Hello,

We equip fruit and vegetable farms with picking systems. For these we need a four-wheel outdoor vehicle with a robot arm that picks between the rows. We adapt each one to its grower's site and expect to take 50 a year. It should be a mid-priced machine: cost matters, but so does getting through a season.

The rows leave 1.0 m of clear width, also in turns. With the arm folded it may be 1.4 m long and 1.1 m high, and it may weigh 170 kg. Its belly must pass over irrigation fittings 75 mm high. It has to climb 15% on grass, drive at 7 km/h between blocks, and turn with a 2 m radius at the rear axle without tearing up the headland.

It picks up to 0.5 m beyond the wheels on either side, 0.3 to 0.8 m above the ground, with a level approach. The heaviest load is 4 kg, up to 70 mm across where it is held. We need three hours of picking on one charge. There is no mains in the field, so one person with hand tools must get it working again where it stands.

Expect rain, mud and dust, but no jet washing. People walk alongside: each side needs an emergency stop to ISO 13850. If the power fails, the arm must stop and keep hold of its load.

Other tools must fit the arm to ISO 9409-1-50-4-M6. We specify a lidar 109 mm across, held by a central M6 screw and two 4 mm dowels 88 mm apart; it needs a clear view all round when the arm is folded. Our monitor is VESA 75. Bins and sensors differ from site to site, and we want to bolt them on top without drilling.

We assume a normal machine builder's workshop with machining, sheet metal and welding, and the usual outside suppliers for castings, forgings, mouldings, extrusions, printed parts, coatings and electronics.

Regards

# The design

**Narrow rows and turf that must survive**

I take 145 kg for the machine and 4 kg for the load, so 1,462 N stands on the wheels. A 15% slope asks for 217 N, and soft ground, at 8% rolling resistance, for another 117 N.

Four fixed wheels with skid steering would be the simplest base. With a 640 mm wheelbase and friction of 0.7, turning on the spot drags the tyres sideways against 0.7 × 1,462 × 0.32 = 327 N m. At half the 718 mm track that takes about 910 N from the wheels, and it scrapes the grass off. So I steer the front wheels. Their steering arms point at the middle of the rear axle, and full lock is about 25° inside and 18° outside. This gives a radius of 0.64 / tan 25° + 0.33 = 1.7 m.

Two gear motors drive the rear wheels, and software does the differential's work. Each gives 1.6 N m × 28 × 0.9 = 40 N m, so together they push with 80 / 0.165 = 485 N against the 334 N needed. At 3,600 rpm the 330 mm tyres run at 8 km/h. Motors in the hubs would sit in the mud and add unsprung mass. Mine sit inside the hull, behind double Cardan shafts.

On a rigid frame one wheel hangs in the air at every rut. A rocking axle cures that but passes each jolt to the lidar. I choose double wishbones with about 40 mm of travel. Each spring is pressed 16.5 mm at rest and gives 24 × 16.5 = 396 N, about 330 N of it at the wheel, or 1.3 kN for the sprung mass. The price is a soft stand. The arm's 113 N m, stretched sideways, rolls the body by about 0.8°, or some 14 mm at the fingers, so the wrist camera has to guide the last part of each approach.

A shock of three times the wheel load puts 1.32 kN on a strut. Its 8 mm shoulder screw, held between bulkheads, sees about 23 N m, or 470 MPa. Class 12.9 yields at 1,080 MPa.

One steering servo slides a square link across the hull by a crank, and two tie rods go from the link to the knuckles. Its 36 N m on a 55 mm crank is 655 N, or 38 N m at the kingpins when straight ahead. I expect about 26 N m of scrub when standing, from 0.7 × 365 N × about 50 mm at each wheel. The tie rods lie parallel to the wishbones and are nearly as long, so the wheels keep their heading as they rise.

**Reaching past the wheels**

The fingers must get 0.93 m from the centre line on both sides. A cross slide would need 1.86 m of stroke from a body under 1 m wide, so several telescopic stages, and it could not come round a branch. A six-axis arm folds up and chooses its approach.

The arm stands at the front, with its shoulder 510 mm above the ground. The links are 427 and 357 mm, and the grip point lies 254 mm beyond the fifth axis. With the tool level, that leaves 675 mm sideways for the two links. Even with the wrist's 90 mm offset the wrong way, a pick at 0.8 m needs 775 of their 784 mm.

Stretched out, the load alone asks for 4 × 9.81 × 1.05 = 41 N m at the shoulder. The arm itself adds about 72 N m, from estimated masses. The large motor gives 1.73 N m × 101 × 0.7 = 122 N m, which I rate at 120, with 157 N m at peak; the reducer bears 140 N m on average. In the wrist, 4 kg at 0.27 m is 10.6 N m, and about 13.5 N m with the wrist's own weight, against 14 N m. So there are two joint sizes. Large joints in the wrist would add about 3 kg three times at 0.8 m, some 71 N m that the shoulder does not have.

In both sizes a strain wave reducer, a frameless motor and a brake lie on one hollow axis, and the arm's power and bus leads pass through the middle. A shaft seal keeps the reducer's grease off the brake. The brakes hold 2 × 101 = 202 N m and 25 N m, about 1.8 times what gravity asks. At 202 N m the upper arm's 90 mm tube sees about 17 MPa where its ends are bored out.

The gripper's 1 N m servo turns a pinion of 7.2 mm pitch radius between two racks, 69 N each. If 62 N reach each pad, friction of 0.7 holds 87 N, against 39 N of load. The jaws' tilt, 69 N × 98 mm = 6.8 N m, goes into a ball rail carriage good for 18 N m, so the racks only push. The servo's own brake keeps the grip when power goes.

**A dry hull with a battery that slides out**

Three hours from 48 V × 30 Ah = 1,440 Wh allow 480 W on average. The 14 kg battery lies low, across the hull between the axles. Changing it from above would mean lifting it past the electrics; from below, raising the robot. It slides out to the left instead, through a gasketed door with eight M5 screws.

The hull is a welded steel tub: 4 mm bulkheads on square and rectangular tubes, closed by 2 mm sheet. A frame of bolted profiles would need its own skin against spray. The pivot holes are reamed in line after welding, while both ends are still open. Floor drains and gaskets are there for the water.

Two slotted aluminium rails on the deck carry arm and cabinet, and take the customer's fittings along their free lengths, between the rails' own screws, on slot nuts that are turned in from above. The lidar stands on a 230 mm pedestal on the cabinet, its window starting at 1,007 mm; the folded elbow reaches 812 mm.

**Fifty a year**

No piece earns a costly tool. Sheet and plate are laser-cut and bent, which asks for flat patterns and plain bends. The lidar's pedestal also needs a seam: its 230 mm legs are longer than its 124 mm top is wide, so at the last bend the first leg would meet the press brake's punch. That leg is therefore cut 60 mm below the top, and its lower part, with the foot, is welded on afterwards. The joint housings and the elbow are sand-cast in A356 and machined only where something seats; milling them from solid would turn most of the block to chips. Joint internals are turned, so bores that must run true are cut in one chucking. Wishbones, uprights and knuckles are milled from 7075, and the caps are printed in PA12. Motors, reducers, brakes, encoders, struts, wheels and boxed electrics are bought.

The frame comes first, then steering and suspension, the floor with its electrics, deck, cabinet, arm and battery. Each joint is built on the bench. Its cap comes off to reach the board and all its plugs, and a deck hatch opens on fuses and drivers.

**Against the brief**

- Width 1.0 m: met, 858 mm straight and about 960 mm swept in the tightest turn, between radii of 1.27 and 2.23 m. That leaves only 20 mm a side there, so how well it keeps its line is to be tested.
- Length 1.4 m, height 1.1 m: met, about 1.21 m from folded elbow to rear leads, and 1,072 mm.
- Mass 170 kg: met by estimate, 145 kg; to be weighed.
- 75 mm fittings: met, 110 mm under the screw heads and 87 mm with all springs fully pressed.
- Slope: thrust met; grip on wet grass with rear drive to be tested. With half the weight on the rear wheels it takes friction of 334 / 731 = 0.46; if they slip, the front wheels need motors too.
- 7 km/h: met, 8 km/h. Radius 2 m: met, 1.7 m; wear of the turf to be tested.
- Picking zone: met at its outer edge on both sides. Close beside the body and below deck height, a level approach from the side is missed, since the tool needs 254 mm between fruit and fifth axis. Such fruit must be picked ahead of the bumper, where the wrist has room; the arm's path there has to be worked out.
- 4 kg: not shown. Held still, it takes 113 of 120 N m at the shoulder and 13.5 of 14 N m in the wrist, on estimated masses; the arm must be weighed, and lightened if it comes out heavier. The pads need friction of 0.32, to be tested on wet fruit. At full reach it moves on the peak rating, so such moves must be short.
- 70 mm: met, the jaws open 80 mm.
- Three hours: to be tested. Battery change by one person: met on the headland. Between rows it is missed: the battery comes out to 645 mm from the centre line, and only 500 mm is clear, with 71 mm beside the tyres for whoever opens the door. Each robot therefore comes with a spare pack and a 10 A charger, which feed the rear charging socket there: ten minutes at 48 V give 80 Wh, which at 334 N is some 400 m uphill toward the headland, even if half is lost. Whether it also brings out a robot whose battery has failed is to be tested. Other repairs there aren't shown: the hatch over the fuses starts some 400 mm behind the bumper's front, past the arm. If one person can't reach it, the fuses must move to the rear.
- Rain, mud and dust: to be tested.
- Emergency stops: one on each side of the cabinet, 660 mm above the ground and 215 mm in from the tyres' outer faces. ISO 13850 advises at least 600 mm; on the hull they would sit at only 314 mm, low for someone standing. Drives ramp down, and contactors open 0.8 s later. The grey and white behind the red buttons must become yellow. Conformity is to be assessed.
- Power failure: load and arm are held, but the stretched arm, lowering 4 kg at its full 180° a second, would run on by 15 to 30° first. The controller therefore holds it to 45° a second when stretched. Half the speed more than halves the run-on, so a quarter leaves at most 7.5°, or some 140 mm at the fingers. This costs picking pace, and whether it is short enough beside people is to be tested.
- Interfaces: met. Tool, four M6 on a 50 mm circle; lidar, M6 and two 4 mm dowels 88 mm apart; monitor, four holes 75 mm apart.
- Fittings without drilling: met by the rails' 8.2 mm slots; the quarter-turn nuts for them aren't in the model yet.
- Lidar's view: met on the level, 195 mm above the folded elbow, and for beams that slope down by up to about 14°. The elbow's top lies 216 mm below the window's middle and 769 mm ahead, which is 15.7° down; on a 130 mm pedestal it would be 8.6°. Steeper beams can still meet arm and cabinet.
- Cost: not costed; the parts must be priced before release.
- A season's life: not shown; reducers, half shafts and bearings must be worked out for its hours.

Three more weak spots stay open. The camera's leads hang outside the arm in coils and can catch on twigs, so they need a guard. Only the controller keeps the arm off cabinet and deck; safety-rated joint limits must be added. At full lock a tyre passes the bumper by about 10 mm, which the first frame must confirm; if it touches, the bumper's loops must be shortened.

The low picks, these weak spots, the prices and all that is still to be tested or shown above hold up the robot's release; the path for the low picks, the arm's speed limit and joint limits, the leads' guard, the yellow behind the stop buttons, the quarter-turn nuts, and the spare pack with its charger are not in the model that follows.

design.py (build123d, millimetres) builds the pieces and their assembly, and ends with product, the parts list, where each made piece names the folder of its shop programs. Its other words: bodies: what moves as one, the first standing still; joins: how the copies of a body hold; joints: a tree, each at 0 in the pose drawn; stops: copies that meet at the end of a range; loops: pins that close a linkage; couples: gears, screws, belts and cables; rolls: how it runs on the floor; springs: their two ends; cables: drawn only; order: each copy with the way it comes from, and how far; show: about six seconds of the product at work; along: threaded on before the wire is fixed; yearly: how many are made in a year; spec: the ratings, loads, sizes and flows of such a product; drives: what moves each axis; tools: tool points with their payload; tolerances: datums, sizes and fits that matter, by piece. Part 1 of 5:

FILE: design.py
"""Four-wheel outdoor picking robot: sprung, front-steered base, six-axis arm, gripper, cabinet, lidar and monitor."""

import functools
from collections import defaultdict
from math import atan2, cos, degrees, hypot, pi, radians, sin, sqrt, tan
from types import SimpleNamespace

from build123d import *

# The robot faces -y; +x is its left side.

# ---------------------------------------------------------------- standard sizes
PITCH = {2: 0.4, 2.5: 0.45, 3: 0.5, 4: 0.7, 5: 0.8, 6: 1, 8: 1.25}
CLEAR = {2.5: 2.9, 3: 3.4, 4: 4.5, 5: 5.5, 6: 6.6, 8: 9}
CAP_HEAD = {2.5: 4.5, 3: 5.5, 4: 7, 5: 8.5, 6: 10, 8: 13}  # ISO 4762
COUNTERBORE = {2.5: 5, 3: 6, 4: 8, 5: 10, 6: 11, 8: 15}
BUTTON_HEAD = {4: (7.6, 2.2), 5: (9.5, 2.75), 6: (10.5, 3.3)}  # ISO 7380
SUNK_HEAD, SUNK = 2.24, 0.3  # ISO 10642: head over thread, and how far it lies under a round surface
CLINCH = {4: (5.4, 7.9), 5: (6.4, 8.7)}  # self-clinching nuts: hole and body
RIVET_NUT = {5: (7, 9), 6: (9, 11)}  # blind rivet nuts with a thin head: hole, and length as set
LEAD_IN = 0.5
EDGE_BREAK = 0.3  # on the cut edges of sheet and plate that a hand meets: small pieces are tumbled, large blanks brushed; drawn square
PRESS, PLAY, SLIP = 0.02, 0.04, 0.1  # on the shaft's diameter; slip: the large pilots of the arm
DRIVE_PRESS, BUSH_PRESS = 0.03, 0.05  # hubs on a ground rotor shaft; plastic bushes in reamed holes
LARGE_GROMMET_HOLE, GLAND_HOLE = 26, 12.4
GASKET, GASKET_FREE = 2, 3  # closed-cell foam, squeezed by a third
GASKET_STOP = 10  # steel spacer round a screw, as thick as the squeezed gasket
BEARING_6805 = SimpleNamespace(name="6805", bore=25, od=37, width=7, race=28.8)
BEARING_6802 = SimpleNamespace(name="6802", bore=15, od=24, width=5, race=17.9)
BEARING_6905 = SimpleNamespace(name="6905", bore=25, od=42, width=9, race=30.2)
BEARING_6703 = SimpleNamespace(name="6703", bore=17, od=23, width=4, race=18.8)
BEARING_6700 = SimpleNamespace(name="6700", bore=10, od=15, width=4, race=11.4)

# ---------------------------------------------------------------- chassis
SHEET, SHEET_R = 2, 2
PLATE = 4
FRONT_Y, REAR_Y = -444, 505
FLOOR_Z, DECK_Z = 115, 378
UNDER_DECK = DECK_Z - SHEET
HULL_X = 176  # inner face of the hull's sides
BAY_X, BAY_FRONT, BAY_REAR = 223, -105, 150  # the hull widens round the battery
BAY_TOP, BAY_LAP = 338, 6  # its lid lies under the line of the struts' screws
ACCESS_HOLE = 22  # in the bay's slanted ends, in line with the wishbones' screws
DRAINS, DRAIN_D = ((135, -420), (135, -320), (135, -200), (135, -10), (200, 20), (135, 200), (135, 320), (135, 480)), 5  # one to each side of every well in the floor
HATCH, HATCH_Y, HATCH_LAP = (280, 222), -14, 18  # in the deck, over fuses and drivers
TAIL_GLAND_AT = (95, 330)  # on the rear panel
SILL, SILL_WALL = 25, 2.5  # square tube of the lower frame
SILL_X = HULL_X - SILL / 2
BEAM_W, BEAM_H, BEAM_WALL = 40, 20, 3  # tube under each rail
BEAM_Z = UNDER_DECK - BEAM_H
BATTERY, BATTERY_Y = (420, 180, 120), 14  # 48 V 30 Ah; it lies across the bay and slides out to the left
BATTERY_PLAY, PLUG_RECESS = 1, (60, 56, 44)
RUNNER, RUNNER_T = 25, 3  # steel angle
CROSS_W, CROSS_OUT, CROSS_NUT = 50, 95, 13  # tube under each runner: its width, its middle from the battery's
CROSS_Y = [BATTERY_Y + s * CROSS_OUT for s in (-1, 1)]
DOORWAY, DOOR_LAP = (BATTERY[1] + 6, BATTERY[2] + 6), 22  # in the left hull
CROSS_HALF = HULL_X - SILL - 1  # the cross members pass between the sills
BELLY_Y = (-400, -250, *CROSS_Y, 250, 440)
NUT_PLATE = 10
NOSE_TOP, NOSE_BOTTOM, NOSE_FACET = 211, 178, 52  # half widths of the end panels, width of their corner facets
LAMP = [(117, 323), (112, 158), (130, 158), (155, 310), (172, 325), (171, 335)]
LAMP_RIM, LAMP_T = 3, 5
SOCKET_AT, ISOLATOR_AT, PANEL_HOLE = (-50, 290), (50, 290), 22.4  # on the rear panel
DECK_HALF, SHOULDER_ANGLE = 212, 36
FRONT_STRIP, WING, REAR_STRIP = ((-405, 48), (-206, 65)), ((-40, 122), (188, 122)), ((290, 62), (460, 50))  # (y, distance down the shoulder)
ARCH = (225, 72)
STRIP_DEPTH, TAB_DEPTH = 16, 36
RAIL_X, RAIL_W, RAIL_H, RAIL_FRONT, RAIL_REAR = 170, 44, 14, -401, 444
RAIL_SLOT, RAIL_LIP, RAIL_ROOM, RAIL_FLOOR = 8.2, 2.5, 16, 5.5  # slot 8 profile
RAIL_FLUTES, RAIL_FLUTE = (4.5, 9.5), 0.8  # along each side
RAIL_SCREW_Y = (-380, -210, -40, 190, 420)
ARM_PLATE_W, ARM_PLATE_T, ARM_PLATE_Y, ARM_PLATE_SCREW_Y = 400, 6, (-296, -128), (-258, -160)
BUMPER_D, BUMPER_WALL, BUMPER_R = 18, 2, 27
BUMPER_X, BUMPER_Z, BUMPER_SPAN = 178, 172, 84
BUMPER_LEG, BUMPER_LOOP_LEG, BUMPER_LOOP_Y, BUMPER_BAR_Z = 44, 76, 36, 166
BUMPER_SWEEP = 7  # the loops lean forward, clear of the steered tyres
BUMPER_PLATE, BUMPER_BOLT_X, BUMPER_BOLT_PITCH = 5, 157, 74

# ---------------------------------------------------------------- running gear
AXLE_Y, WHEEL_X, TYRE_R = 320, 359, 165  # 13 x 6.00-6 tyres
RIM_SEAT, RIM_LIP, RIM_HALF, RIM_T, RIM_DISC = 76, 85, 61, 2.5, 4
GROOVES, GROOVE_W, GROOVE_DEPTH = 20, 3.5, 3
WHEEL_PCD, HUB_PILOT, HUB_FACE, HUB_FLANGE, HUB_T = 80, 50, 360, 100, 8
HUB_HEX = 14
INNER_PIVOT, OUTER_PIVOT, PIVOT_SPAN = (195, 152), (287, 130), 70  # lower wishbone (x, z); the upper one lies parallel above it
WISHBONE_L = hypot(OUTER_PIVOT[0] - INNER_PIVOT[0], OUTER_PIVOT[1] - INNER_PIVOT[1])
WISHBONE_SLOPE = degrees(atan2(INNER_PIVOT[1] - OUTER_PIVOT[1], OUTER_PIVOT[0] - INNER_PIVOT[0]))
WISHBONE_T, FORK_W, FORK_DEPTH = 16, 45, 40
BULKHEAD_SPAN = 80  # over the outer faces of a pair
PIN, BUSH_OD, BUSH_L, BUSH_FLANGE, END_PLAY = 8, 10, 10, 1, 0.2
WELD_PLAY = 0.4  # each side, between welded lugs
WISHBONE_W = BULKHEAD_SPAN - 2 * (PLATE + BUSH_FLANGE + WELD_PLAY)
UPRIGHT_T, EYE_R = 25, 10
STRUT_TOP, STRUT_FOOT, STRUT_EYE_W = (218, 350), (270, 227), 12
STRUT_L = hypot(STRUT_TOP[0] - STRUT_FOOT[0], STRUT_TOP[1] - STRUT_FOOT[1])
STRUT_SEAT, STRUT_HEAD, STRUT_BUMP, STRUT_DROOP = 14, 26, 20, 14  # seat, head: from the eyes to the ends of the spring
SUSPENSION = (-11, 14.3)  # degrees of a wishbone, from one end of the strut to the other: 40 mm at the wheel
SPRING_WIRE, SPRING_OD, SPRING_COILS, SPRING_FREE = 4, 24.5, 12, 110
SPRING_L = STRUT_L - STRUT_SEAT - STRUT_HEAD
CARRIER_IN, CARRIER_OUT, CARRIER_W, CARRIER_H = 312, 351, 54, 70  # block round the wheel bearings
BEARING_IN, BEARING_GAP = 315, 12
CIRCLIP_X = BEARING_IN + BEARING_GAP + 2 * BEARING_6905.width
CIRCLIP_T, CIRCLIP_GROOVE, CIRCLIP_SLOT, CIRCLIP_BAND, CIRCLIP_LUG = 1.75, 44.5, 1.85, 4.1, 5.9  # DIN 472, 42
KINGPIN_X, KINGPIN_EAR, KINGPIN_THREAD = 331, 12, 13
KINGPIN_HEAD_GAP = 0.5  # the heads turn clear of the upright, so that the bushes' flanges take the thrust
STEER_BALL, STEER_ARM_T = (301, 58), 12  # x, and distance behind the axle
BALL_W, ROD_END_W, ROD_END_L = 9, 6.75, 36  # ISO 12240-4 K, M6
BALL_CONE = 4  # a cone to each side lets the ball tilt by 18 degrees
BALL_RISE = BALL_W / 2 + BALL_CONE
BALL_LEAN, BALL_SEAT, BALL_SINK = 12, 24, 1.5  # the balls' screws stand square to the tie rod at half travel, each on a spot face
CRANK_L, CRANK_T, CRANK_Z, CRANK_PCD, STEERING = 55, 8, 217, 30, 21
SERVO_Y = -AXLE_Y + STEER_BALL[1] + CRANK_L
SERVO_Z, SERVO_PCD, SERVO_PILOT = 233, 68, 56
BALL_UP = Vector(sin(radians(BALL_LEAN)), 0, cos(radians(BALL_LEAN)))
TIE_OUTER = Vector(STEER_BALL[0], STEER_BALL[1] - AXLE_Y, TYRE_R + STEER_ARM_T / 2 - BALL_SINK + BALL_RISE * BALL_UP.Z)
TIE_SPAN = 90  # parallel to the wishbones and nearly as long, so that the wheels keep their heading as they rise and fall
TIE_INNER = TIE_OUTER + Vector(-cos(radians(WISHBONE_SLOPE)), 0, sin(radians(WISHBONE_SLOPE))) * TIE_SPAN
TIE_ROD_FLATS, TIE_ROD_GAP = 10, 24  # gap: from a ball's centre to the rod's end
TIE_ROD_L = TIE_SPAN - 2 * TIE_ROD_GAP
LINK, LINK_HALF, LINK_TRAVEL, LINK_PLAY = 16, 220, 20, 0.15  # square bar that slides across the hull
LINK_TOP = TIE_INNER.Z - BALL_RISE * BALL_UP.Z + BALL_SINK
LINK_GUIDE, LINK_GUIDE_SCREWS = (30, 54, 16), 38
LINK_STOP_X = HULL_X - LINK_GUIDE[2] - LINK_TRAVEL - CAP_HEAD[6] / 2
CRANK_BALL = Vector(0, TIE_INNER.Y, CRANK_Z - BALL_RISE)
LINK_BALL = Vector(sqrt(TIE_SPAN ** 2 - (CRANK_BALL.Z - LINK_TOP - BALL_RISE) ** 2), TIE_INNER.Y, LINK_TOP + BALL_RISE)
DRIVE_X, DRIVE_Z = 152, INNER_PIVOT[1] + PIVOT_SPAN / 2  # face and axis of a gear motor
DRIVE_PILOT, DRIVE_BOLTS, DRIVE_ROOF = 44, 52, 238
SILL_TOP = FLOOR_Z + SILL
BATTERY_Z = SILL_TOP + RUNNER_T
PAD, PAD_T, PAD_FREE, PAD_Y = (160, 20), 15, 20, 64  # foam, squeezed by a quarter
TRAY_HALF, TRAY_FOOT, TRAY_SPAN, TRAY_Y = 119, 136, (-146, 136), -12  # the battery's cover: walls, screws, ends, and the middle of its units
TRAY_Z = BATTERY_Z + BATTERY[2] + PAD_T + SHEET
# boxed units: (length, width, height), and where they stand on the battery cover or hang on the rack
BOXES = {"Wheel driver": (100, 62, 34), "Vehicle controller": (100, 62, 30), "Converter": (100, 62, 32), "Contactor": (60, 44, 50), "Safety relay": (60, 44, 46), "Fuse block": (100, 44, 30),
         "Brake chopper": (220, 80, 40), "Arm controller": (200, 120, 55), "Computer": (180, 110, 58), "Network switch": (100, 62, 28)}
BOX_EAR, BOX_EAR_T, SOCKET_EDGE, SOCKET_DEPTH = 12, 2, 9, 5
ON_TRAY = [("Wheel driver", -72, 68, 90), ("Wheel driver", 72, 68, 90), ("Vehicle controller", 0, 68, 90), ("Converter", -72, -70, 90),
           ("Contactor", -8, -42, 90), ("Contactor", 40, -42, 90), ("Safety relay", 16, -110, 180), ("Fuse block", 88, -70, 90)]
ON_RACK = [("Arm controller", 0, 95, 0), ("Computer", 0, 255, 0)]
ON_BELLY = [("Brake chopper", 0, -187, 180)]  # the belly plate is its heat sink
BEHIND_RACK = [("Network switch", 0, 175, 0)]

# ---------------------------------------------------------------- cabinet
SKIN, SKIN_R = 1.5, 1.5
CABINET_HALF, CABINET_FRONT, CABINET_REAR, CABINET_TOP = 182, 106, 308, 755
RAIL_TOP = DECK_Z + RAIL_H
CABINET_Z = RAIL_TOP + SHEET
BEVEL_W, BEVEL_H, CABINET_FLANGE, ROOF_FLANGE = 28, 36, 23, 12
COVER_SCREW_X, COVER_SCREW_Z = 170, (455, 686)
CABINET_FOOT_Y = (130, 285)
CABLE_ARCH, SPARE_HOLE = (9, 32, 430), (-86, 406)  # x, width and top; x and z
FAN, FAN_T, FAN_HOLES, FAN_Y, FAN_Z = 92, 25, 82.5, 168, 494  # 92 mm fan
STOP_Y, STOP_Z = 146, 660  # stop button in each side wall, in reach of someone standing
VENT_R, VENT_PITCH, VENT_HOLE = 38, 12, 8
RACK_Y, RACK_W, RACK_FOOT, RACK_SCREW_X, RACK_FLANGE, RACK_HEAD = 245, 236, 30, 100, 20, 172
RACK_H = CABINET_TOP - SKIN - CABINET_Z
LOOM_AT, LOOM_D = (-60, 160), 40  # hole in the deck under the cabinet
LOOM_SEAL = (80, 46, 20)  # foam ring round it, drawn free; the cabinet squeezes it by 30% to the height of the rails
LOOM_LEADS, LOOM_HEAD = ((-9, 0, 9), (0, -9, 5), (10, 0, 4), (8, -8, 3), (1, 8, 4), (5, -14, 4), (-7, -14, 4)), 8  # (x, y, diameter) in the floor's grommet, and its height; the last two go to the stop buttons
MONITOR_LEADS = ((4, -2, 6), (-4, -2, 5), (0, 5, 6))  # likewise in the rear cover's grommet
ARCH_LEADS = ((0, 403, 11), (-8, 416, 3.5), (0, 420, 5), (8, 416, 3))  # (x from the arch's middle, z, diameter) in the gasket behind it
FLOOR_LIP, FLOOR_DRAIN_X = 20, 135
PEDESTAL_W, PEDESTAL_L, PEDESTAL_H, PEDESTAL_FOOT = 124, 116, 230, 22
PEDESTAL_Y = (CABINET_FRONT + CABINET_REAR) / 2 + 5
PEDESTAL_SCREWS = (PEDESTAL_W + PEDESTAL_FOOT + 2, 96)
LIDAR_D, LIDAR_BASE, LIDAR_WINDOW, LIDAR_TOP, LIDAR_DOWELS, RISER_T = 109, 16, 43, 22, 88, 6
MONITOR, MONITOR_TILT, VESA = (310, 136, 44), 31, 75  # VESA 75
MONITOR_PLUGS, MONITOR_PLUG_L = (-38, -57), 14
STAND_W, STAND_Z, STAND_Y, STAND_KNEE, STAND_LEAF, STAND_FOOT = 304, 484, 486, 604, 114, 50
STAND_T, STAND_SCREW_X = 3, 100  # thickness of the stand and of the rear cover that carries it

# ---------------------------------------------------------------- arm
ARM_Y, FOOT_H, FOOT_D, FOOT_PCD, FOOT_LUG, FOOT_LUG_T = -205, 49, 120, 132, 20, 12
FOOT_DOWEL, FOOT_DOWEL_PCD, FOOT_DOWEL_DEPTH = 6, 108, 8
FOOT_SLOT = (FOOT_DOWEL + 1, FOOT_DOWEL + PLAY)  # for the second dowel; it points at the first
PLUG_ANGLE, PLUG_Z, PLUG_HOLE = 135, 18, 20
PLUG_FLANGE, PLUG_HOOD = (34, 36, 3), (32, 28, 32)  # height, width and length
BLEND, ZERO_MARK, ZERO_MARK_DEPTH = 3, 2, 0.8  # where a branch meets its barrel; the dimples that face each other at a joint's zero
SEAM, SEAM_DEPTH = 1, 0.4
UPPER_ARM, FOREARM, WRIST_OFFSET, TOOL_LENGTH = 427, 357, 141, 80
SHOULDER_POSE, FOREARM_POSE = 34.5, 17  # upper arm above, forearm below the level
JOINT_GAP, ELBOW_RANGE = 1, 165
# A joint lies along z, from its housing's mouth (z = 0, the output) to its cap; the branch to the next piece points along +x.
LARGE = SimpleNamespace(
    name="Large", od=120, length=122, branch_z=62, branch=72, branch_od=116, wall=5, bore=110, lip_bore=100, lip=10,
    spigot=104, skirt=14, ring_screw=4, ring_screws=12, ring_screw_l=16,
    cap_h=10, cap_edge=8, cap_screw=3, cap_screws=5, cap_pcd=110, cap_screw_l=10, cap_seat=4,
    flange_z=5, pilot=3, dowel=4, dowel_l=12, dowel_angle=120, recess_d=56, recess=6, screw=4, screws=8, inner_pcd=77, inner_start=7.5, inner_screw_l=30, inner_sink=5, outer_pcd=102, outer_screw_l=30,
    spline_od=85, spline_z=14, race_d=88, race_z=28, flex_d=61, flex_z=31, seat_z=36, seat_t=12,
    bearing=BEARING_6805, shaft_bore=20, wave_d=26, wave_z=(7, 16), collar_d=32, seal_d=42, rotor_d=30, tail_d=24, hub_flats=28, lead_hole=13,
    stator_d=76, air_gap_d=46, stator_z=(37, 68), case_d=84, wall_z=(72, 81), brake_d=80, brake_z=95, reader_z=109,
    tube_bearing=BEARING_6703, tube_d=17, tube_bore=14, stack_screw=3, stack_pcd=68, brake_screw_l=30, brake_sink=4, board_screw_l=12,
    spacer=4, board_d=92, board_hole=18, board_flat=37, board_notch=39, socket_r=26, socket_aside=14, phase=(2, 3.5), notch=16, core=2.8, lane=46, plug_z=3, plug_gap=19, plug_pitch=5, bus_aside=11,
    tube_od=90, tube_wall=2.5, tube_seat=86, pin_angle=180, collar_t=6, collar_in=18)
WRIST = SimpleNamespace(
    name="Wrist", od=76, length=82, branch_z=43, branch=46, branch_od=73, wall=4, bore=70, lip_bore=62, lip=7,
    spigot=64, skirt=9, ring_screw=3, ring_screws=8, ring_screw_l=10,
    cap_h=6, cap_edge=2, cap_screw=2.5, cap_screws=4, cap_pcd=68, cap_screw_l=8, cap_seat=3,
    flange_z=3, pilot=2, dowel=3, dowel_l=8, dowel_angle=135, recess_d=32, recess=3, screw=3, screws=4, inner_pcd=44, inner_start=0, inner_screw_l=20, inner_sink=4, outer_pcd=63, outer_screw_l=20,
    spline_od=50, spline_z=9, race_d=53, race_z=18, flex_d=35, flex_z=20, seat_z=23, seat_t=9,
    bearing=BEARING_6802, shaft_bore=12, wave_d=16, wave_z=(4, 10), collar_d=20, seal_d=26, rotor_d=18, tail_d=14.5, hub_flats=17, lead_hole=9,
    stator_d=50, air_gap_d=29, stator_z=(26, 40), case_d=54, wall_z=(43, 49), brake_d=50, brake_z=59, reader_z=72,
    tube_bearing=BEARING_6700, tube_d=10, tube_bore=8, stack_screw=2.5, stack_pcd=44, brake_screw_l=25, brake_sink=3, board_screw_l=10,
    spacer=3, board_d=60, board_hole=14, board_flat=22, board_notch=24, socket_r=17, socket_aside=10.3, phase=(1, 1.5), notch=12, core=1.5, lane=29, plug_z=2, plug_gap=10, plug_pitch=2, bus_aside=9,
    tube_od=70, tube_wall=2, tube_seat=67, pin_angle=0, collar_t=4, collar_in=14)
BOARD_T, BOARD_NOTCH_R, O_RING, LIP_SQUEEZE = 1.6, 1, 1.5, 0.3
TUBE_PLUG_ANGLE, LEADS_ANGLE = 120, 240  # on a drive board, between its screws: the plug for the centre tube, and the leads of motor and brake
BUS_D, OUTLET_ASIDE = 2, -13  # twisted pair of the bus; on a large board, the wrist's fused outlet beside the tube's plug
STACK_PILOT, TUBE_SHOULDER, RING_W, COLLAR_PIN = 1.5, 0.5, 4, (3, 6)
CENTRING_PLAY = 0.01  # reducer and motor case share the housing's H7 bore, which keeps the rotor's two bearings in line
READER_ROOM, READER_LIP = 9, 1  # for both encoder rings behind the brake; behind the centre tube's bearing
SPIGOT_RELIEF = 0.3  # a collar bears on its shoulder alone: its spigot ends so far short of the skirt's floor
SHAFT_SEAL_W, SEAL_PLATE_T, SEAL_PLATE_RIM, BEARING_SHOULDER = 4, 3, 1, 2  # shoulder: how far it overlaps an outer ring
SIGNAL_D, SIGNAL_Z = 1.2, 1.6  # leads of brake and encoder, and their height over the board
PLUG_DEPTH, PLUG_PIN = 13, 1.9  # XT30 and MR30, from the mouth to the pins
ELBOW_BRANCH_Z, ELBOW_BRANCH, ELBOW_BRANCH_OD, ELBOW_L, ELBOW_EDGE = 54, 72, 88, 146, 12
UPPER_TUBE_L = UPPER_ARM - 2 * (LARGE.branch + LARGE.collar_t)
FORE_TUBE_L = FOREARM - ELBOW_BRANCH - WRIST.branch - 2 * WRIST.collar_t
FOREARM_OFFSET = LARGE.branch - ELBOW_BRANCH_Z
SLEEVE_L = WRIST_OFFSET - FOREARM_OFFSET - WRIST.branch_z - WRIST.branch - 2 * JOINT_GAP
TOOL_FLANGE_L = TOOL_LENGTH - WRIST.branch_z - JOINT_GAP
TOOL_PCD, TOOL_PILOT, TOOL_DOWEL = 50, 31.5, 6  # ISO 9409-1-50-4-M6
TOOL_SEAM_Z, TOOL_SOCKET_Z, TOOL_SOCKET_ANGLE = -25, -16, 225

# ---------------------------------------------------------------- gripper (z along the tool axis, x the way the jaws slide)
ADAPTER_T, ADAPTER_SPIGOT, ADAPTER_SPIGOT_L = 5, 68, 12
CAMERA, CAMERA_Y, CAMERA_HOLES, CAMERA_TAB = (90, 25, 25), 54, 45, 60
CAMERA_LEADS = ((5, -1.5), (3, 2.5))  # USB and trigger lead, side by side: diameter, and place from their common middle
CLIP_EYE, CLIP_REACH, CLIP_W, CLIP_T = 8, 14, 10, 1  # P-clip round both
STRAP_W, STRAP_T, STRAPS = 7.6, 1.2, (110, 180)  # cable ties on the forearm, so far from the elbow
COIL_R, COIL_PITCH, WRIST_COILS, DECK_COILS = 17, 8.2, 9, 8  # the leads' two retractile lengths
PALM_D, PALM_L, PALM_NOSE, PALM_STRAIGHT, PALM_SCREW_X, PALM_SEAM_Z = 80, 60, 54, 30, 21, 14
GRIP_MOTOR_D, GRIP_MOTOR_L, GRIP_MOTOR_HOLES, GRIP_SHAFT, SHAFT_FLAT = 28, 58, 22, 5, 2
GUIDE, GUIDE_FLOOR, GUIDE_COVER = (132, 33, 16), 6, 3
JAW_RAIL, JAW_RAIL_L, JAW_RAIL_SINK, JAW_RAIL_SCREW_X = (9, 6.5), 162, 3.5, (40, 60)  # miniature ball rail, size 9
CARRIAGE, CARRIAGE_HOLES, CARRIAGE_X = (40, 20, 10), (16, 15), 15  # its long carriage, whose middle lies so far behind a finger's face
MODULE, PINION_TEETH, PINION_W = 0.8, 18, 8
PINION_R = MODULE * PINION_TEETH / 2
RACK_TIP, RACK_BACK, RACK_TAIL, RACK_DEPTH, RACK_LIFT = PINION_R - MODULE, 13.4, -30, 9.4, 0.3
RACK_GAPS = range(-9, 11)
JAW_X, JAW_CLOSE, JAW_OPEN = 28, 22.5, 17.5  # from shut to 80 mm
JAW_FOOT, TONGUE, FINGER_LIFT = (28, 5), 8, 9  # a finger's fork stands on the jaw base's tongue, above the carriage's screws
FINGER, FINGER_FORK, FORK_SCREW_Z, LUG_T = (16, 30, 65), 22, (6, 16), 3
TIP, TIP_OUT, TIP_PAD = (4, 20, 46), 18, 1.5

ON, UNDER = (Align.CENTER, Align.CENTER, Align.MIN), (Align.CENTER, Align.CENTER, Align.MAX)
FLIP = Rot(180, 0, 0)


# ================================================================ sketches and features that several pieces share
def figure(corners, plane=Plane.XY):
    """A closed outline. A third number rounds that corner, or chamfers it if it is negative."""
    with BuildSketch(plane) as sketch:
        Polygon(*[c[:2] for c in corners], align=None)
        for x, y, size in (c for c in corners if len(c) == 3 and c[2]):
            corner = sketch.vertices().sort_by_distance((x, y, 0))[0]
            fillet(corner, size) if size > 0 else chamfer(corner, -size)
    return sketch.sketch


def both_sides(half):
    """An outline that is symmetric about its second axis, from its right half."""
    return half + [(-c[0], *c[1:]) for c in reversed(half)]


def half_section(corners):
    """(diameter, z) corners of a round piece, as a sketch to revolve about Z."""
    return figure([(c[0] / 2, *c[1:]) for c in corners], Plane.XZ)


def bent_strip(line, thickness, radius, plane):
    """The section of a bent sheet; the metal lies to the left of the line."""
    ways = [(Vector(*b) - Vector(*a)).normalized() for a, b in zip(line, line[1:])]
    near, far = [], []
    for point, before, after in zip(line, [ways[0], *ways], [*ways, ways[-1]]):
        mitre = Vector(-before.Y - after.Y, before.X + after.X) * (thickness / (1 + before.dot(after)))
        turn = before.cross(after).Z
        outer, inner = (0, 0) if abs(turn) < 1e-6 else (radius + thickness, radius) if turn > 0 else (radius, radius + thickness)
        near.append((*point, outer))
        far.append((point[0] + mitre.X, point[1] + mitre.Y, inner))
    return figure(near + far[::-1], plane)


def fold(plane, a, b, angle, thickness, radius):
    """Adds a bend to the left of the edge a-b of a sheet that lies on plane, and gives the plane of the flange beyond it."""
    start, end = plane.from_local_coords((*a, 0)), plane.from_local_coords((*b, 0))
    edge = Plane(start, x_dir=end - start, z_dir=plane.z_dir)
    centre = thickness + radius if angle > 0 else -radius
    length = (end - start).length
    section = figure([(0, 0), (length, 0), (length, thickness), (0, thickness)], Plane(start, x_dir=edge.x_dir, z_dir=-edge.y_dir))
    revolve(section, Axis(start + edge.z_dir * centre, edge.x_dir * (1 if angle > 0 else -1)), abs(angle))
    return Plane(edge.location * Pos(0, 0, centre) * Rot(angle, 0, 0) * Pos(0, 0, -centre))


def flat(corners, thickness, plane=Plane.XY, mode=Mode.ADD):
    extrude(figure(corners, plane), thickness, dir=plane.z_dir, mode=mode)


def drilled(diameter, depth):
    Cylinder(diameter / 2, depth, align=UNDER, mode=Mode.SUBTRACT)


def tapped(size, depth):
    """A blind thread, with the tap drill's hole two pitches deeper."""
    drilled(size, depth)
    drilled(size - PITCH[size], depth + 2 * PITCH[size])


def countersink(size):
    return round(SUNK_HEAD * size + 2 * SUNK, 1)


def countersunk(size, depth):
    with Locations((0, 0, 0.5)):
        CounterSinkHole(CLEAR[size] / 2, countersink(size) / 2 + 0.5, depth + 0.5, 90)


def rivet_nut_hole(size, wall):
    with Locations((0, 0, 0.5)):
        CounterSinkHole(RIVET_NUT[size][0] / 2, RIVET_NUT[size][0] / 2 + 1, wall + 1.5, 90)


def bolt_circle(pcd, count, z=0, start=0):
    return [Rot(0, 0, start + 360 * i / count) * Pos(pcd / 2, 0, z) for i in range(count)]


def radial(diameter, count, z):
    """Places round a cylinder, each with its z pointing outward."""
    return [at * Rot(0, 90, 0) for at in bolt_circle(diameter, count, z, 180 / count)]


def grid(dx, dy, z=0):
    return [Pos(sx * dx / 2, sy * dy / 2, z) for sx in (-1, 1) for sy in (-1, 1)]


def facing(origin, z_dir, x_dir=None):
    return Plane(origin, x_dir=x_dir, z_dir=z_dir).location


def ring(od, bore, z0, z1, edge=0):
    with BuildPart() as part:
        revolve(half_section([(bore, z0, -edge), (od, z0, -edge), (od, z1, -edge), (bore, z1, -edge)]), Axis.Z)
    return part.part


def box_screws(name, x, y, angle):
    """Where the two screws of a boxed unit stand."""
    return [Pos(x, y) * Rot(0, 0, angle) * Pos(s * (BOXES[name][0] + BOX_EAR) / 2, 0) for s in (-1, 1)]


# ================================================================ standard parts
def make_cap_screw(size, length):
    with BuildPart() as part:
        revolve(half_section([(0, -length), (size, -length, -0.1 * size), (size, 0), (CAP_HEAD[size], 0), (CAP_HEAD[size], size, -0.1 * size), (0, size)]), Axis.Z)
        with BuildSketch(Plane.XY.offset(size)):
            RegularPolygon(0.4 * size, 6, major_radius=False)
        extrude(amount=-0.55 * size, mode=Mode.SUBTRACT)
    return part.part


def make_button_screw(size, length):
    head, height = BUTTON_HEAD[size]
    with BuildPart() as part:
        revolve(half_section([(0, -length), (size, -length, -0.1 * size), (size, 0), (head, 0), (head, 0.15 * height), (0.8 * head, 0.65 * height), (0.45 * head, height), (0, height)]), Axis.Z)
        with BuildSketch(Plane.XY.offset(height)):
            RegularPolygon(0.3 * size, 6, major_radius=False)
        extrude(amount=-0.6 * height, mode=Mode.SUBTRACT)
    return part.part


def make_countersunk_screw(size, length):
    with BuildPart() as part:
        revolve(half_section([(0, -length), (size, -length, -0.1 * size), (size, -0.62 * size), (SUNK_HEAD * size, 0), (0, 0)]), Axis.Z)
        with BuildSketch():
            RegularPolygon(0.3 * size, 6, major_radius=False)
        extrude(amount=-0.45 * size, mode=Mode.SUBTRACT)
    return part.part


def make_set_screw(size, length):
    with BuildPart() as part:
        revolve(half_section([(0, -length), (size, -length, -0.12 * size), (size, 0), (0, 0)]), Axis.Z)
        with BuildSketch():
            RegularPolygon(0.225 * size, 6, major_radius=False)
        extrude(amount=-0.6 * size, mode=Mode.SUBTRACT)
    return part.part


def make_shoulder_screw(shoulder, length, size, thread):
    """ISO 7379."""
    head, height, shank = 1.6 * shoulder, 0.7 * shoulder, shoulder - PLAY
    with BuildPart() as part:
        revolve(half_section([(0, -length - thread), (size, -length - thread, -0.6), (size, -length), (shank, -length, -0.3), (shank, 0), (head, 0), (head, height, -0.6), (0, height)]), Axis.Z)
        with BuildSketch(Plane.XY.offset(height)):
            RegularPolygon(shoulder / 4, 6, major_radius=False)
        extrude(amount=-0.6 * height, mode=Mode.SUBTRACT)
    return part.part


def make_nut(size, flats, height, collar=0):
    with BuildPart() as part:
        with BuildSketch():
            RegularPolygon(flats / 2, 6, major_radius=False)
        extrude(amount=height)
        if collar:
            with Locations((0, 0, height)):
                Cone(0.47 * flats, 0.4 * flats, collar, align=ON)
        Hole(size / 2)
    return part.part


def make_clinch_nut(size):
    shank, body = CLINCH[size]
    with BuildPart() as part:
        revolve(half_section([(size, -0.9), (shank, -0.9), (shank, 0), (body, 0), (body, 2), (size, 2)]), Axis.Z)
    return part.part


def make_rivet_nut(size):
    body, length = RIVET_NUT[size]
    with BuildPart() as part:
        revolve(half_section([(size, -length), (body, -length, -0.3), (body, -0.5), (body + 1, 0), (size + 0.4, 0), (size + 0.4, size - length), (size, size - length)]), Axis.Z)
    return part.part


def make_slot_nut():
    with BuildPart() as part:
        Box(RAIL_ROOM - 1, 20, 5, align=UNDER)
        Box(RAIL_SLOT - 0.4, 20, 2, align=ON)
        Hole(3)
    return part.part


def make_dowel(diameter, length):
    with BuildPart() as part:
        Cylinder(diameter / 2, length, align=ON)
        chamfer(part.edges().filter_by(GeomType.CIRCLE), diameter / 10)
    return part.part


def make_diamond_pin(diameter, length):
    """Press-fit shank and a neck; four flats leave the head two lands, a quarter of the diameter wide, so that it locates along y only."""
    across, along, neck, shank, middle, edge = 0.3 * diameter, 0.8 * diameter, diameter / 8, diameter + PRESS, length / 2, diameter / 10
    with BuildPart() as part:
        revolve(half_section([(0, 0), (shank, 0, -edge), (shank, middle - neck), (diameter - neck, middle - neck), (diameter - neck, middle), (diameter, middle), (diameter, length, -edge), (0, length)]), Axis.Z)
        with BuildSketch(Plane.XY.offset(middle)):
            Circle(diameter)
            Polygon((across, 0), (0, along), (-across, 0), (0, -along), align=None, mode=Mode.SUBTRACT)
        extrude(amount=middle, mode=Mode.SUBTRACT)
    return part.part


def bearing_ring(seat, race, width):
    with BuildPart() as part:
        revolve(half_section([(seat, 0, -0.2), (race, 0), (race, 0.3 * width), (race + 0.4 * width, width / 2), (race, 0.7 * width), (race, width), (seat, width, -0.2)]), Axis.Z)
    return part.part


def make_inner_ring(bearing):
    return bearing_ring(bearing.bore, bearing.race, bearing.width)


def make_outer_ring(bearing):
    return bearing_ring(bearing.od, bearing.race + SLIP, bearing.width)


def make_o_ring(bore):
    with BuildPart() as part:
        Torus((bore + O_RING) / 2, O_RING / 2)
    return part.part


def make_bush(bore, od, length):
    """Flanged plain bearing; the flange stands on z = 0."""
    with BuildPart() as part:
        revolve(half_section([(bore + PLAY, BUSH_FLANGE - length), (od + BUSH_PRESS, BUSH_FLANGE - length, -0.4), (od + BUSH_PRESS, 0), (od + 5, 0), (od + 5, BUSH_FLANGE), (bore + PLAY, BUSH_FLANGE)]), Axis.Z)
    return part.part


def make_grommet(hole, sheet, leads, head=2):
    """Rubber grommet; its head stands on z = 0. leads: (x, y, diameter) of each bore."""
    with BuildPart() as part:
        revolve(half_section([(0, -sheet - 2), (hole - 1, -sheet - 2), (hole + 1.2, -sheet), (hole, -sheet), (hole, 0), (hole + 5, 0), (hole + 5, head, 1.5), (0, head)]), Axis.Z)
        for x, y, diameter in leads:
            with Locations((x, y)):
                Hole(diameter / 2)
    return part.part


def make_blind_grommet():
    with BuildPart() as part:
        add(make_grommet(ACCESS_HOLE, SHEET, [(0, 0, ACCESS_HOLE - 5)]))
        Cylinder(ACCESS_HOLE / 2, 2, align=ON)
    return part.part


def make_gland():
    """M12 cable gland; its hexagon stands on z = 0."""
    with BuildPart() as part:
        with BuildSketch():
            RegularPolygon(7.5, 6, major_radius=False)
        extrude(amount=3.5)
        revolve(half_section([(0, -8), (12, -8), (12, 5.5), (16.8, 5.5), (16.8, 16), (12, 22), (0, 22)]), Axis.Z)
        Hole(3)
    return part.part


def make_box(name):
    """A boxed electrical unit with two mounting ears, cooling ribs and a sunk socket strip along its top."""
    length, width, height = BOXES[name]
    with BuildPart() as part:
        Box(length, width, height, align=ON)
        chamfer(part.edges().filter_by(Axis.Z), 2)
        with Locations((0, 10, height)), GridLocations(0, 8, 1, int(width // 8) - 3):
            Box(length - 16, 4, 3, align=UNDER, mode=Mode.SUBTRACT)
        with Locations((0, SOCKET_EDGE - width / 2, height)):
            Box(length - 6, 12, SOCKET_DEPTH, align=UNDER, mode=Mode.SUBTRACT)
        Box(length + 2 * BOX_EAR, 0.6 * width, BOX_EAR_T, align=ON)
        with Locations(*box_screws(name, 0, 0, 0)):
            Hole(CLEAR[4] / 2)
    return part.part


# ================================================================ chassis
def box_tube(width, height, wall, y0, y1):
    """Steel tube along y."""
    with BuildPart() as part:
        with BuildSketch(Plane.XZ.offset(-y0)):
            RectangleRounded(width, height, wall + 1)
            RectangleRounded(width - 2 * wall, height - 2 * wall, 1, mode=Mode.SUBTRACT)
        extrude(amount=y0 - y1)
    return part.part


def make_sill():
    with BuildPart() as part:
        add(box_tube(SILL, SILL, SILL_WALL, FRONT_Y + SHEET + NUT_PLATE, REAR_Y - SHEET))
        with Locations(*[Pos(0, y, -SILL / 2) * FLIP for y in BELLY_Y]):
            rivet_nut_hole(5, SILL_WALL)
    return part.part


def make_cross_member():
    """Welded on the belly plate; it carries a runner, and beside that the battery cover's feet."""
    with BuildPart() as part:
        add(box_tube(CROSS_W, SILL, SILL_WALL, -CROSS_HALF, CROSS_HALF))
        with Locations(*[(CROSS_NUT, s * TRAY_FOOT, SILL / 2) for s in (-1, 1)]):
            rivet_nut_hole(5, SILL_WALL)
    return part.part


RUNNER_OUT = BATTERY[1] / 2 + BATTERY_PLAY + RUNNER_T
TRAY_SCREWS = [(sx * TRAY_FOOT, BATTERY_Y + sy * (CROSS_OUT + CROSS_NUT)) for sy in (-1, 1) for sx in (-1, 1)]


def make_runner():
    """Angle along x on which the battery slides; its corner lies on the axis."""
    with BuildPart() as part:
        extrude(figure([(0, 0), (RUNNER, 0), (RUNNER, RUNNER_T), (RUNNER_T, RUNNER_T), (RUNNER_T, RUNNER), (0, RUNNER)], Plane.YZ), CROSS_HALF, both=True)
    return part.part


def make_beam():
    with BuildPart() as part:
        add(box_tube(BEAM_W, BEAM_H, BEAM_WALL, FRONT_Y + SHEET, REAR_Y - SHEET))
        with Locations(*[(0, y, BEAM_H / 2) for y in RAIL_SCREW_Y]):
            rivet_nut_hole(6, BEAM_WALL)
    return part.part


LUG_Z = (INNER_PIVOT[1] - 12, INNER_PIVOT[1] + PIVOT_SPAN + 12)  # where a bulkhead reaches through the hull
HORN_Z = 300


def make_bulkhead():
    """Cross plate of the frame, drawn flat (x across, y up), with the lugs for wishbones and strut."""
    lug_x, (low, high), beam_x = INNER_PIVOT[0] + 12, LUG_Z, RAIL_X - BEAM_W / 2
    with BuildPart() as part:
        flat(both_sides([(HULL_X - SILL, FLOOR_Z), (HULL_X - SILL, low), (lug_x, low, 11), (lug_x, low + 24, 11), (HULL_X + 3, low + 28, 4), (HULL_X + 3, high - 28, 4), (lug_x, high - 24, 11), (lug_x, high, 11),
                         (HULL_X, high), (HULL_X, HORN_Z), (HULL_X + 8, HORN_Z, 4), (STRUT_TOP[0] + 11, STRUT_TOP[1] - 10, 10), (STRUT_TOP[0] + 11, STRUT_TOP[1] + 11, 10), (RAIL_X + BEAM_W / 2 + 8, STRUT_TOP[1] + 11, 3),
                         (RAIL_X + BEAM_W / 2 + 3, BEAM_Z), (beam_x, BEAM_Z), (beam_x, UNDER_DECK)]), PLATE)
        flat(both_sides([(DRIVE_X + 1, low + 3, 3), (DRIVE_X + 1, high + 6, 6), (DRIVE_X - 10, high + 20, 6), (DRIVE_X - 10, BEAM_Z - 12, 20)]), PLATE, mode=Mode.SUBTRACT)
        for x, z in (INNER_PIVOT, (INNER_PIVOT[0], INNER_PIVOT[1] + PIVOT_SPAN), STRUT_TOP):
            with Locations((x, z), (-x, z)):
                Hole(PIN / 2)
    return part.part


BAY_STEP = BAY_X - HULL_X
HULL_LINE = [(HULL_X, REAR_Y - SHEET), (HULL_X, BAY_REAR + BAY_STEP), (BAY_X, BAY_REAR), (BAY_X, BAY_FRONT), (HULL_X, BAY_FRONT - BAY_STEP), (HULL_X, FRONT_Y + SHEET)]
BAY_LID_Y = (BAY_FRONT - BAY_STEP - BAY_LAP, BAY_REAR + BAY_STEP + BAY_LAP)
LINK_AT = Pos(0, TIE_INNER.Y, LINK_TOP - LINK / 2)
BULKHEAD_Y = [axle + s * (BULKHEAD_SPAN - PLATE) / 2 for axle in (-AXLE_Y, AXLE_Y) for s in (-1, 1)]


def access_holes(side):
    """On the outside of the bay's slanted ends: a straight driver passes here from the empty bay to a wishbone's screw."""
    back = BAY_X - INNER_PIVOT[0] + SHEET / sqrt(2)
    return [facing((side * INNER_PIVOT[0], y + way * back, INNER_PIVOT[1] + lift), (side, way, 0)) * Pos(0, 0, SHEET / 2) for y, way in ((BAY_FRONT, -1), (BAY_REAR, 1)) for lift in (0, PIVOT_SPAN)]


def hull_side():
    """What both sides of the hull share, drawn for the left."""
    window = DRIVE_BOLTS + 12
    with BuildPart() as part:
        extrude(bent_strip(HULL_LINE, SHEET, SHEET_R, Plane.XY.offset(FLOOR_Z)), BEAM_Z - FLOOR_Z, dir=(0, 0, 1))
        with BuildSketch(Plane.YZ.offset(HULL_X)):
            for low, high in (LUG_Z, (HORN_Z, BEAM_Z)):
                with Locations(*[(y, (low + high) / 2) for y in BULKHEAD_Y]):
                    Rectangle(PLATE + 0.4, high - low + 0.4)
            with Locations((BAY_LID_Y[0], BAY_TOP)):
                Rectangle(BAY_LID_Y[1] - BAY_LID_Y[0], BEAM_Z - BAY_TOP, align=Align.MIN)
            with Locations((AXLE_Y, FLOOR_Z + SILL)):
                RectangleRounded(window, DRIVE_Z + window / 2 - FLOOR_Z - SILL, 6, align=(Align.CENTER, Align.MIN))  # the half shaft's well drains over the sill
            with Locations((LINK_AT.position.Y, LINK_AT.position.Z)):
                RectangleRounded(LINK + 4, LINK + 4, 2)  # centre link
                with GridLocations(0, LINK_GUIDE_SCREWS, 1, 2):
                    Circle(3)
        extrude(amount=BAY_STEP + SHEET, mode=Mode.SUBTRACT)
        with Locations(*access_holes(1)):
            drilled(ACCESS_HOLE, SHEET)
    return part.part


DOOR_AT = facing((BAY_X + SHEET, BATTERY_Y, SILL_TOP + DOORWAY[1] / 2), (1, 0, 0), (0, 1, 0))
DOOR_SCREWS = [Pos(i * (DOORWAY[0] + DOOR_LAP) / 2, k * (DOORWAY[1] + DOOR_LAP) / 2) for i in (-1, 0, 1) for k in (-1, 0, 1) if i or k]


def make_left_hull():
    """With the battery's doorway, between the wheels and under the skirt."""
    with BuildPart() as part:
        add(hull_side())
        with BuildSketch(DOOR_AT):
            RectangleRounded(*DOORWAY, 3)
            with Locations(*DOOR_SCREWS):
                Circle(CLINCH[5][0] / 2)
        extrude(amount=-SHEET, mode=Mode.SUBTRACT)
    return part.part


def make_right_hull():
    with BuildPart() as part:
        add(mirror(hull_side(), Plane.YZ, mode=Mode.PRIVATE))
    return part.part


def door_leaf(thickness, hole):
    with BuildPart() as part:
        with BuildSketch():
            RectangleRounded(DOORWAY[0] + 2 * DOOR_LAP, DOORWAY[1] + 2 * DOOR_LAP, 8)
        extrude(amount=thickness)
        with Locations(*DOOR_SCREWS):
            Hole(hole / 2)
    return part.part


def make_battery_door():
    return door_leaf(SHEET, 6)


def make_door_gasket():
    with BuildPart() as part:
        add(door_leaf(GASKET_FREE, GASKET_STOP))
        with BuildSketch():
            RectangleRounded(*DOORWAY, 3)
        extrude(amount=GASKET_FREE, mode=Mode.SUBTRACT)
    return part.part


def make_bay_lid():
    """Closes the top of the battery bay from the hull's side up to the beam."""
    half, root, edge, top = (BAY_LID_Y[1] - BAY_LID_Y[0]) / 2 - 0.2, HULL_X + SHEET + SHEET_R, BAY_X + SHEET, Plane.XY.offset(BAY_TOP)
    straight, upstand = (BAY_REAR - BAY_FRONT) / 2 + SHEET, BEAM_Z - BAY_TOP - SHEET - SHEET_R
    with BuildPart() as part:
        flat([(root, -half), (edge, -straight), (edge, straight), (root, half)], SHEET, top)
        flat([(0, 0), (2 * half, 0), (2 * half, upstand), (0, upstand)], SHEET, fold(top, (root, -half), (root, half), 90, SHEET, SHEET_R))
    return part.part

def make_belly_plate():
    """It carries the battery's runners and the electrics, and cools the brake chopper."""
    with BuildPart() as part:
        flat(both_sides([(x + SHEET, y, 3) for x, y in HULL_LINE]), SHEET)
        with Locations(*[(s * SILL_X, y) for s in (-1, 1) for y in BELLY_Y]):
            Hole(3)
        with Locations(*both_sides(list(DRAINS))):
            Hole(DRAIN_D / 2)
        with Locations(*box_screws(*ON_BELLY[0])):
            Hole(CLINCH[4][0] / 2)
    return part.part


def lamp_outline(side, grow, plane=Plane.XY):
    with BuildSketch(plane) as sketch:
        Polygon(*[(side * x, z) for x, z in LAMP], align=None)
        fillet(sketch.vertices(), 2)
        if grow:
            offset(amount=grow)
    return sketch.sketch


def end_panel(holes, diameter):
    """Tapered panel with two corner facets, drawn flat (x across, y up) with its inner face on z = 0."""
    top = UNDER_DECK - 0.5
    edge = hypot(NOSE_TOP - NOSE_BOTTOM, top - FLOOR_Z)
    with BuildPart() as part:
        flat([(0, FLOOR_Z), (NOSE_BOTTOM, FLOOR_Z), (NOSE_TOP, top), (0, top)], SHEET)
        facet = fold(Plane.XY, (NOSE_TOP, top), (NOSE_BOTTOM, FLOOR_Z), -45, SHEET, SHEET_R)
        flat([(0, 0), (edge, 0), (edge - 5, NOSE_FACET, 3), (26, NOSE_FACET, 2)], SHEET, facet)
        extrude(lamp_outline(1, 0), SHEET, dir=(0, 0, 1), mode=Mode.SUBTRACT)
        mirror(about=Plane.YZ)
        with Locations(*holes):
            Hole(diameter / 2)
    return part.part


BUMPER_BOLTS = [(sx * BUMPER_BOLT_X, BUMPER_Z + sz * BUMPER_BOLT_PITCH / 2) for sx in (-1, 1) for sz in (-1, 1)]


def make_front_panel():
    return end_panel(BUMPER_BOLTS, CLEAR[8])


def make_rear_panel():
    with BuildPart() as part:
        add(end_panel([SOCKET_AT, ISOLATOR_AT], PANEL_HOLE))
        with Locations(TAIL_GLAND_AT):
            Hole(GLAND_HOLE / 2)
    return part.part


def lamp_lens(side):
    """Opal lens that fills the panel's window from behind."""
    with BuildPart() as part:
        extrude(lamp_outline(side, LAMP_RIM), LAMP_T - SHEET, dir=(0, 0, -1))
        extrude(lamp_outline(side, -0.3), SHEET, dir=(0, 0, 1))
    return part.part


def make_left_lens():
    return lamp_lens(1)


def make_right_lens():
    return lamp_lens(-1)


def make_led_strip():
    with BuildPart() as part:
        Box(12, 140, 4, align=UNDER)
    return part.part


def make_nut_plate():
    """Carries the bumper's bolts behind the front panel."""
    inner = BUMPER_BOLT_X - 10
    with BuildPart() as part:
        with BuildSketch():
            with Locations(((inner + HULL_X) / 2 - BUMPER_BOLT_X, 0)):
                RectangleRounded(HULL_X - inner, 2 * (BUMPER_Z - FLOOR_Z), 2)
        extrude(amount=NUT_PLATE)
        with GridLocations(0, BUMPER_BOLT_PITCH, 1, 2):
            Hole(4)
    return part.part


def make_motor_plate():
    """Welded to the rear bulkheads, sill and hull, it walls the half shaft's well off from the tub."""
    low, high = FLOOR_Z + SILL - DRIVE_Z, DRIVE_ROOF - DRIVE_Z
    with BuildPart() as part:
        extrude(bent_strip([(low, 0), (high, 0), (high, HULL_X - DRIVE_X)], PLATE, PLATE, Plane.YZ), BULKHEAD_SPAN / 2 - PLATE, both=True)
        Hole(DRIVE_PILOT / 2 + 0.1)
        with Locations(*grid(DRIVE_BOLTS, DRIVE_BOLTS)):
            Hole(CLEAR[6] / 2)
    return part.part


def make_servo_plate():
    """Welded between the hull's sides."""
    with BuildPart() as part:
        with BuildSketch():
            Rectangle(2 * HULL_X, 90)
            with GridLocations(220, 0, 2, 1):
                SlotOverall(100, 44, mode=Mode.SUBTRACT)
        extrude(amount=-PLATE)
        Hole(SERVO_PILOT / 2 + 0.1)
        with Locations(*bolt_circle(SERVO_PCD, 4, start=45)):
            Hole(CLEAR[5] / 2)
    return part.part


CABINET_FEET = [(s * RAIL_X, y) for s in (-1, 1) for y in CABINET_FOOT_Y]
HATCH_SCREWS = [(i * (HATCH[0] - HATCH_LAP) / 2, HATCH_Y + k * (HATCH[1] - HATCH_LAP) / 2) for i, k in both_sides([(1 / 3, -1), (1, -1), (1, 0), (1, 1), (1 / 3, 1)])]
RACK_FEET = [(s * RACK_SCREW_X, RACK_Y + RACK_FOOT / 2 + 3) for s in (-1, 1)]


def make_deck():
    """Flat top, two sloping shoulders, and on each three skirts: over the front wheel, between the wheels and over the rear wheel."""
    top = Plane.XY.offset(UNDER_DECK)
    along = lambda y, down: (REAR_Y - y, down)
    with BuildPart() as part:
        flat([(0, FRONT_Y), (DECK_HALF, FRONT_Y), (DECK_HALF, REAR_Y), (0, REAR_Y)], SHEET, top)
        shoulder = fold(top, (DECK_HALF, REAR_Y), (DECK_HALF, FRONT_Y), -SHOULDER_ANGLE, SHEET, SHEET_R)
        flat([along(*p) for p in [(FRONT_Y, 0), *FRONT_STRIP, *WING, ARCH, *REAR_STRIP, (REAR_Y, 0)]], SHEET, shoulder)
        for (front, rear), tabs in ((FRONT_STRIP, (0, TAB_DEPTH)), (WING, (TAB_DEPTH - 12, TAB_DEPTH - 12)), (REAR_STRIP, (TAB_DEPTH - 8, 0))):
            skirt = fold(shoulder, along(*rear), along(*front), SHOULDER_ANGLE - 90, SHEET, SHEET_R)
            length = hypot(rear[0] - front[0], rear[1] - front[1])
            rear_end = [(38, STRIP_DEPTH), (30, tabs[0], 3), (16, tabs[0], 3)] if tabs[0] else [(10, STRIP_DEPTH, 3)]
            front_end = [(length - 2, tabs[1], 4), (length - 20, tabs[1], 4), (length - 38, STRIP_DEPTH)] if tabs[1] else [(length, STRIP_DEPTH, 2)]
            flat([(0, 0), (length, 0), *front_end, *rear_end], SHEET, skirt)
            if tabs[1]:
                with Locations(skirt * Pos(length - 13, tabs[1] - 8, SHEET)):
                    drilled(5.5, SHEET)
        mirror(about=Plane.YZ)
        with Locations(*[(s * RAIL_X, y, DECK_Z) for s in (-1, 1) for y in RAIL_SCREW_Y]):
            drilled(7, SHEET)
        with Locations((*LOOM_AT, DECK_Z)):
            drilled(LOOM_D, SHEET)
        extrude(hatch_outline(HATCH_LAP, top), SHEET, mode=Mode.SUBTRACT)
        with Locations(*[(x, y, DECK_Z) for x, y in HATCH_SCREWS]):
            drilled(CLINCH[4][0], SHEET)
    return part.part


def hatch_outline(inset, plane=Plane.XY):
    with BuildSketch(plane) as sketch:
        with Locations((0, HATCH_Y)):
            RectangleRounded(HATCH[0] - 2 * inset, HATCH[1] - 2 * inset, 8)
    return sketch.sketch


def make_hatch(thickness=SHEET):
    """Lifts off between arm plate and cabinet."""
    with BuildPart() as part:
        extrude(hatch_outline(0), thickness)
        with Locations(*HATCH_SCREWS):
            Hole(CLEAR[4] / 2)
    return part.part


def make_hatch_gasket():
    with BuildPart() as part:
        add(make_hatch(GASKET_FREE))
        extrude(hatch_outline(HATCH_LAP), GASKET_FREE, mode=Mode.SUBTRACT)
    return part.part


def panel_unit(front):
    """Something for a 22 mm panel hole: bezel in front of z = 0, M22 barrel behind it."""
    with BuildPart() as part:
        revolve(half_section([(0, -36), (20, -36), (20, -14), (22, -14), (22, 0), *front]), Axis.Z)
    return part.part


def make_stop_switch():
    return panel_unit([(29, 0), (38, 5), (38, 22, -1), (33, 22), (33, 10), (0, 10)])


def make_stop_mushroom():
    with BuildPart() as part:
        revolve(half_section([(0, 10), (20, 10), (20, 17), (32, 19), (32, 30, 4), (0, 32)]), Axis.Z)
    return part.part


def make_isolator():
    return panel_unit([(40, 0), (40, 5, -1), (30, 5), (30, 24, 3), (0, 24)])


def make_charging_socket():
    return panel_unit([(32, 0), (32, 4, -1), (26, 4), (26, 14, 2), (0, 14)])


def rail_section():
    """Corners of the slot 8 profile, x across and y up."""
    return both_sides([(RAIL_W / 2, 0, 1.5), (RAIL_W / 2, RAIL_H, 1.5), (RAIL_SLOT / 2, RAIL_H, 0.5), (RAIL_SLOT / 2, RAIL_H - RAIL_LIP, 0.5), (RAIL_ROOM / 2, RAIL_H - RAIL_LIP, 0.5), (RAIL_ROOM / 2, RAIL_FLOOR, 0.5)])


def make_rail():
    with BuildPart() as part:
        with BuildSketch(Plane.XZ.offset(-RAIL_FRONT)):
            add(figure(rail_section()))
            with Locations(*[(s * (RAIL_W + RAIL_ROOM) / 4, RAIL_H / 2) for s in (-1, 1)]):
                Circle(3.4, mode=Mode.SUBTRACT)
            with Locations(*both_sides([(RAIL_W / 2, z) for z in RAIL_FLUTES])):
                Circle(RAIL_FLUTE, mode=Mode.SUBTRACT)
        extrude(amount=RAIL_FRONT - RAIL_REAR)
        with Locations(*[(0, y, RAIL_H) for y in RAIL_SCREW_Y]):
            drilled(COUNTERBORE[6], RAIL_H - RAIL_FLOOR)
            drilled(CLEAR[6], RAIL_H)
    return part.part


FOOT_DOWELS = bolt_circle(FOOT_DOWEL_PCD, 2, start=45)


def make_arm_plate():
    front, rear = ARM_PLATE_Y
    with BuildPart() as part:
        flat(both_sides([(ARM_PLATE_W / 2, front, 12), (ARM_PLATE_W / 2, rear, 12)]), ARM_PLATE_T)
        with Locations(*[(s * RAIL_X, y) for s in (-1, 1) for y in ARM_PLATE_SCREW_Y]):
            Hole(CLEAR[6] / 2)
        with Locations((0, ARM_Y)):
            with PolarLocations(FOOT_PCD / 2, 4):
                Hole(CLEAR[8] / 2)
            with Locations(*FOOT_DOWELS):
                Hole(FOOT_DOWEL / 2)
    return part.part


def bumper_bow(leg):
    """A U of tube in the XY plane, with its ends on x = 0."""
    with BuildPart() as part:
        with BuildLine():
            FilletPolyline((0, -BUMPER_SPAN / 2), (leg + BUMPER_R, -BUMPER_SPAN / 2), (leg + BUMPER_R, BUMPER_SPAN / 2), (0, BUMPER_SPAN / 2), radius=BUMPER_R)
        with BuildSketch(Plane.YZ):
            with Locations((-BUMPER_SPAN / 2, 0)):
                Circle(BUMPER_D / 2)
                Circle(BUMPER_D / 2 - BUMPER_WALL, mode=Mode.SUBTRACT)
        sweep()
    return part.part


def make_bumper_hoop():
    return bumper_bow(BUMPER_LEG)


COPE_R, COPE_BACK = BUMPER_D / 2, 4  # a notched tube end stops this far from the axis of the tube that it meets
LOOP_COPES = [Pos(-COPE_BACK, s * BUMPER_SPAN / 2) * Rot(0, -BUMPER_SWEEP, 0) for s in (-1, 1)]


def make_bumper_loop():
    with BuildPart() as part:
        add(bumper_bow(BUMPER_LOOP_LEG - COPE_BACK))
        with Locations(*LOOP_COPES):
            Hole(COPE_R)
    return part.part


def make_bumper_bar():
    with BuildPart() as part:
        with BuildSketch(Plane.YZ):
            Circle(BUMPER_D / 2)
            Circle(BUMPER_D / 2 - BUMPER_WALL, mode=Mode.SUBTRACT)
        extrude(amount=BUMPER_X - COPE_BACK, both=True)
        with Locations((-BUMPER_X, 0), (BUMPER_X, 0)):
            Hole(COPE_R)
    return part.part


def make_bumper_plate():
    """Its origin lies midway between the bolts."""
    hoop = BUMPER_X - BUMPER_BOLT_X
    with BuildPart() as part:
        with BuildSketch():
            with Locations((hoop / 2 + 1, 0)):
                RectangleRounded(hoop + 24, BUMPER_SPAN + 28, 10)
        extrude(amount=BUMPER_PLATE)
        with GridLocations(0, BUMPER_BOLT_PITCH, 1, 2):
            Hole(CLEAR[8] / 2)
        with Locations((hoop, BUMPER_SPAN / 2), (hoop, -BUMPER_SPAN / 2)):
            Hole(2.5)  # vents the tube for welding
    return part.part


BATTERY_SOCKET = Vector((BATTERY[0] - PLUG_RECESS[0]) / 2, (PLUG_RECESS[1] - BATTERY[1]) / 2, BATTERY[2] - PLUG_RECESS[2])
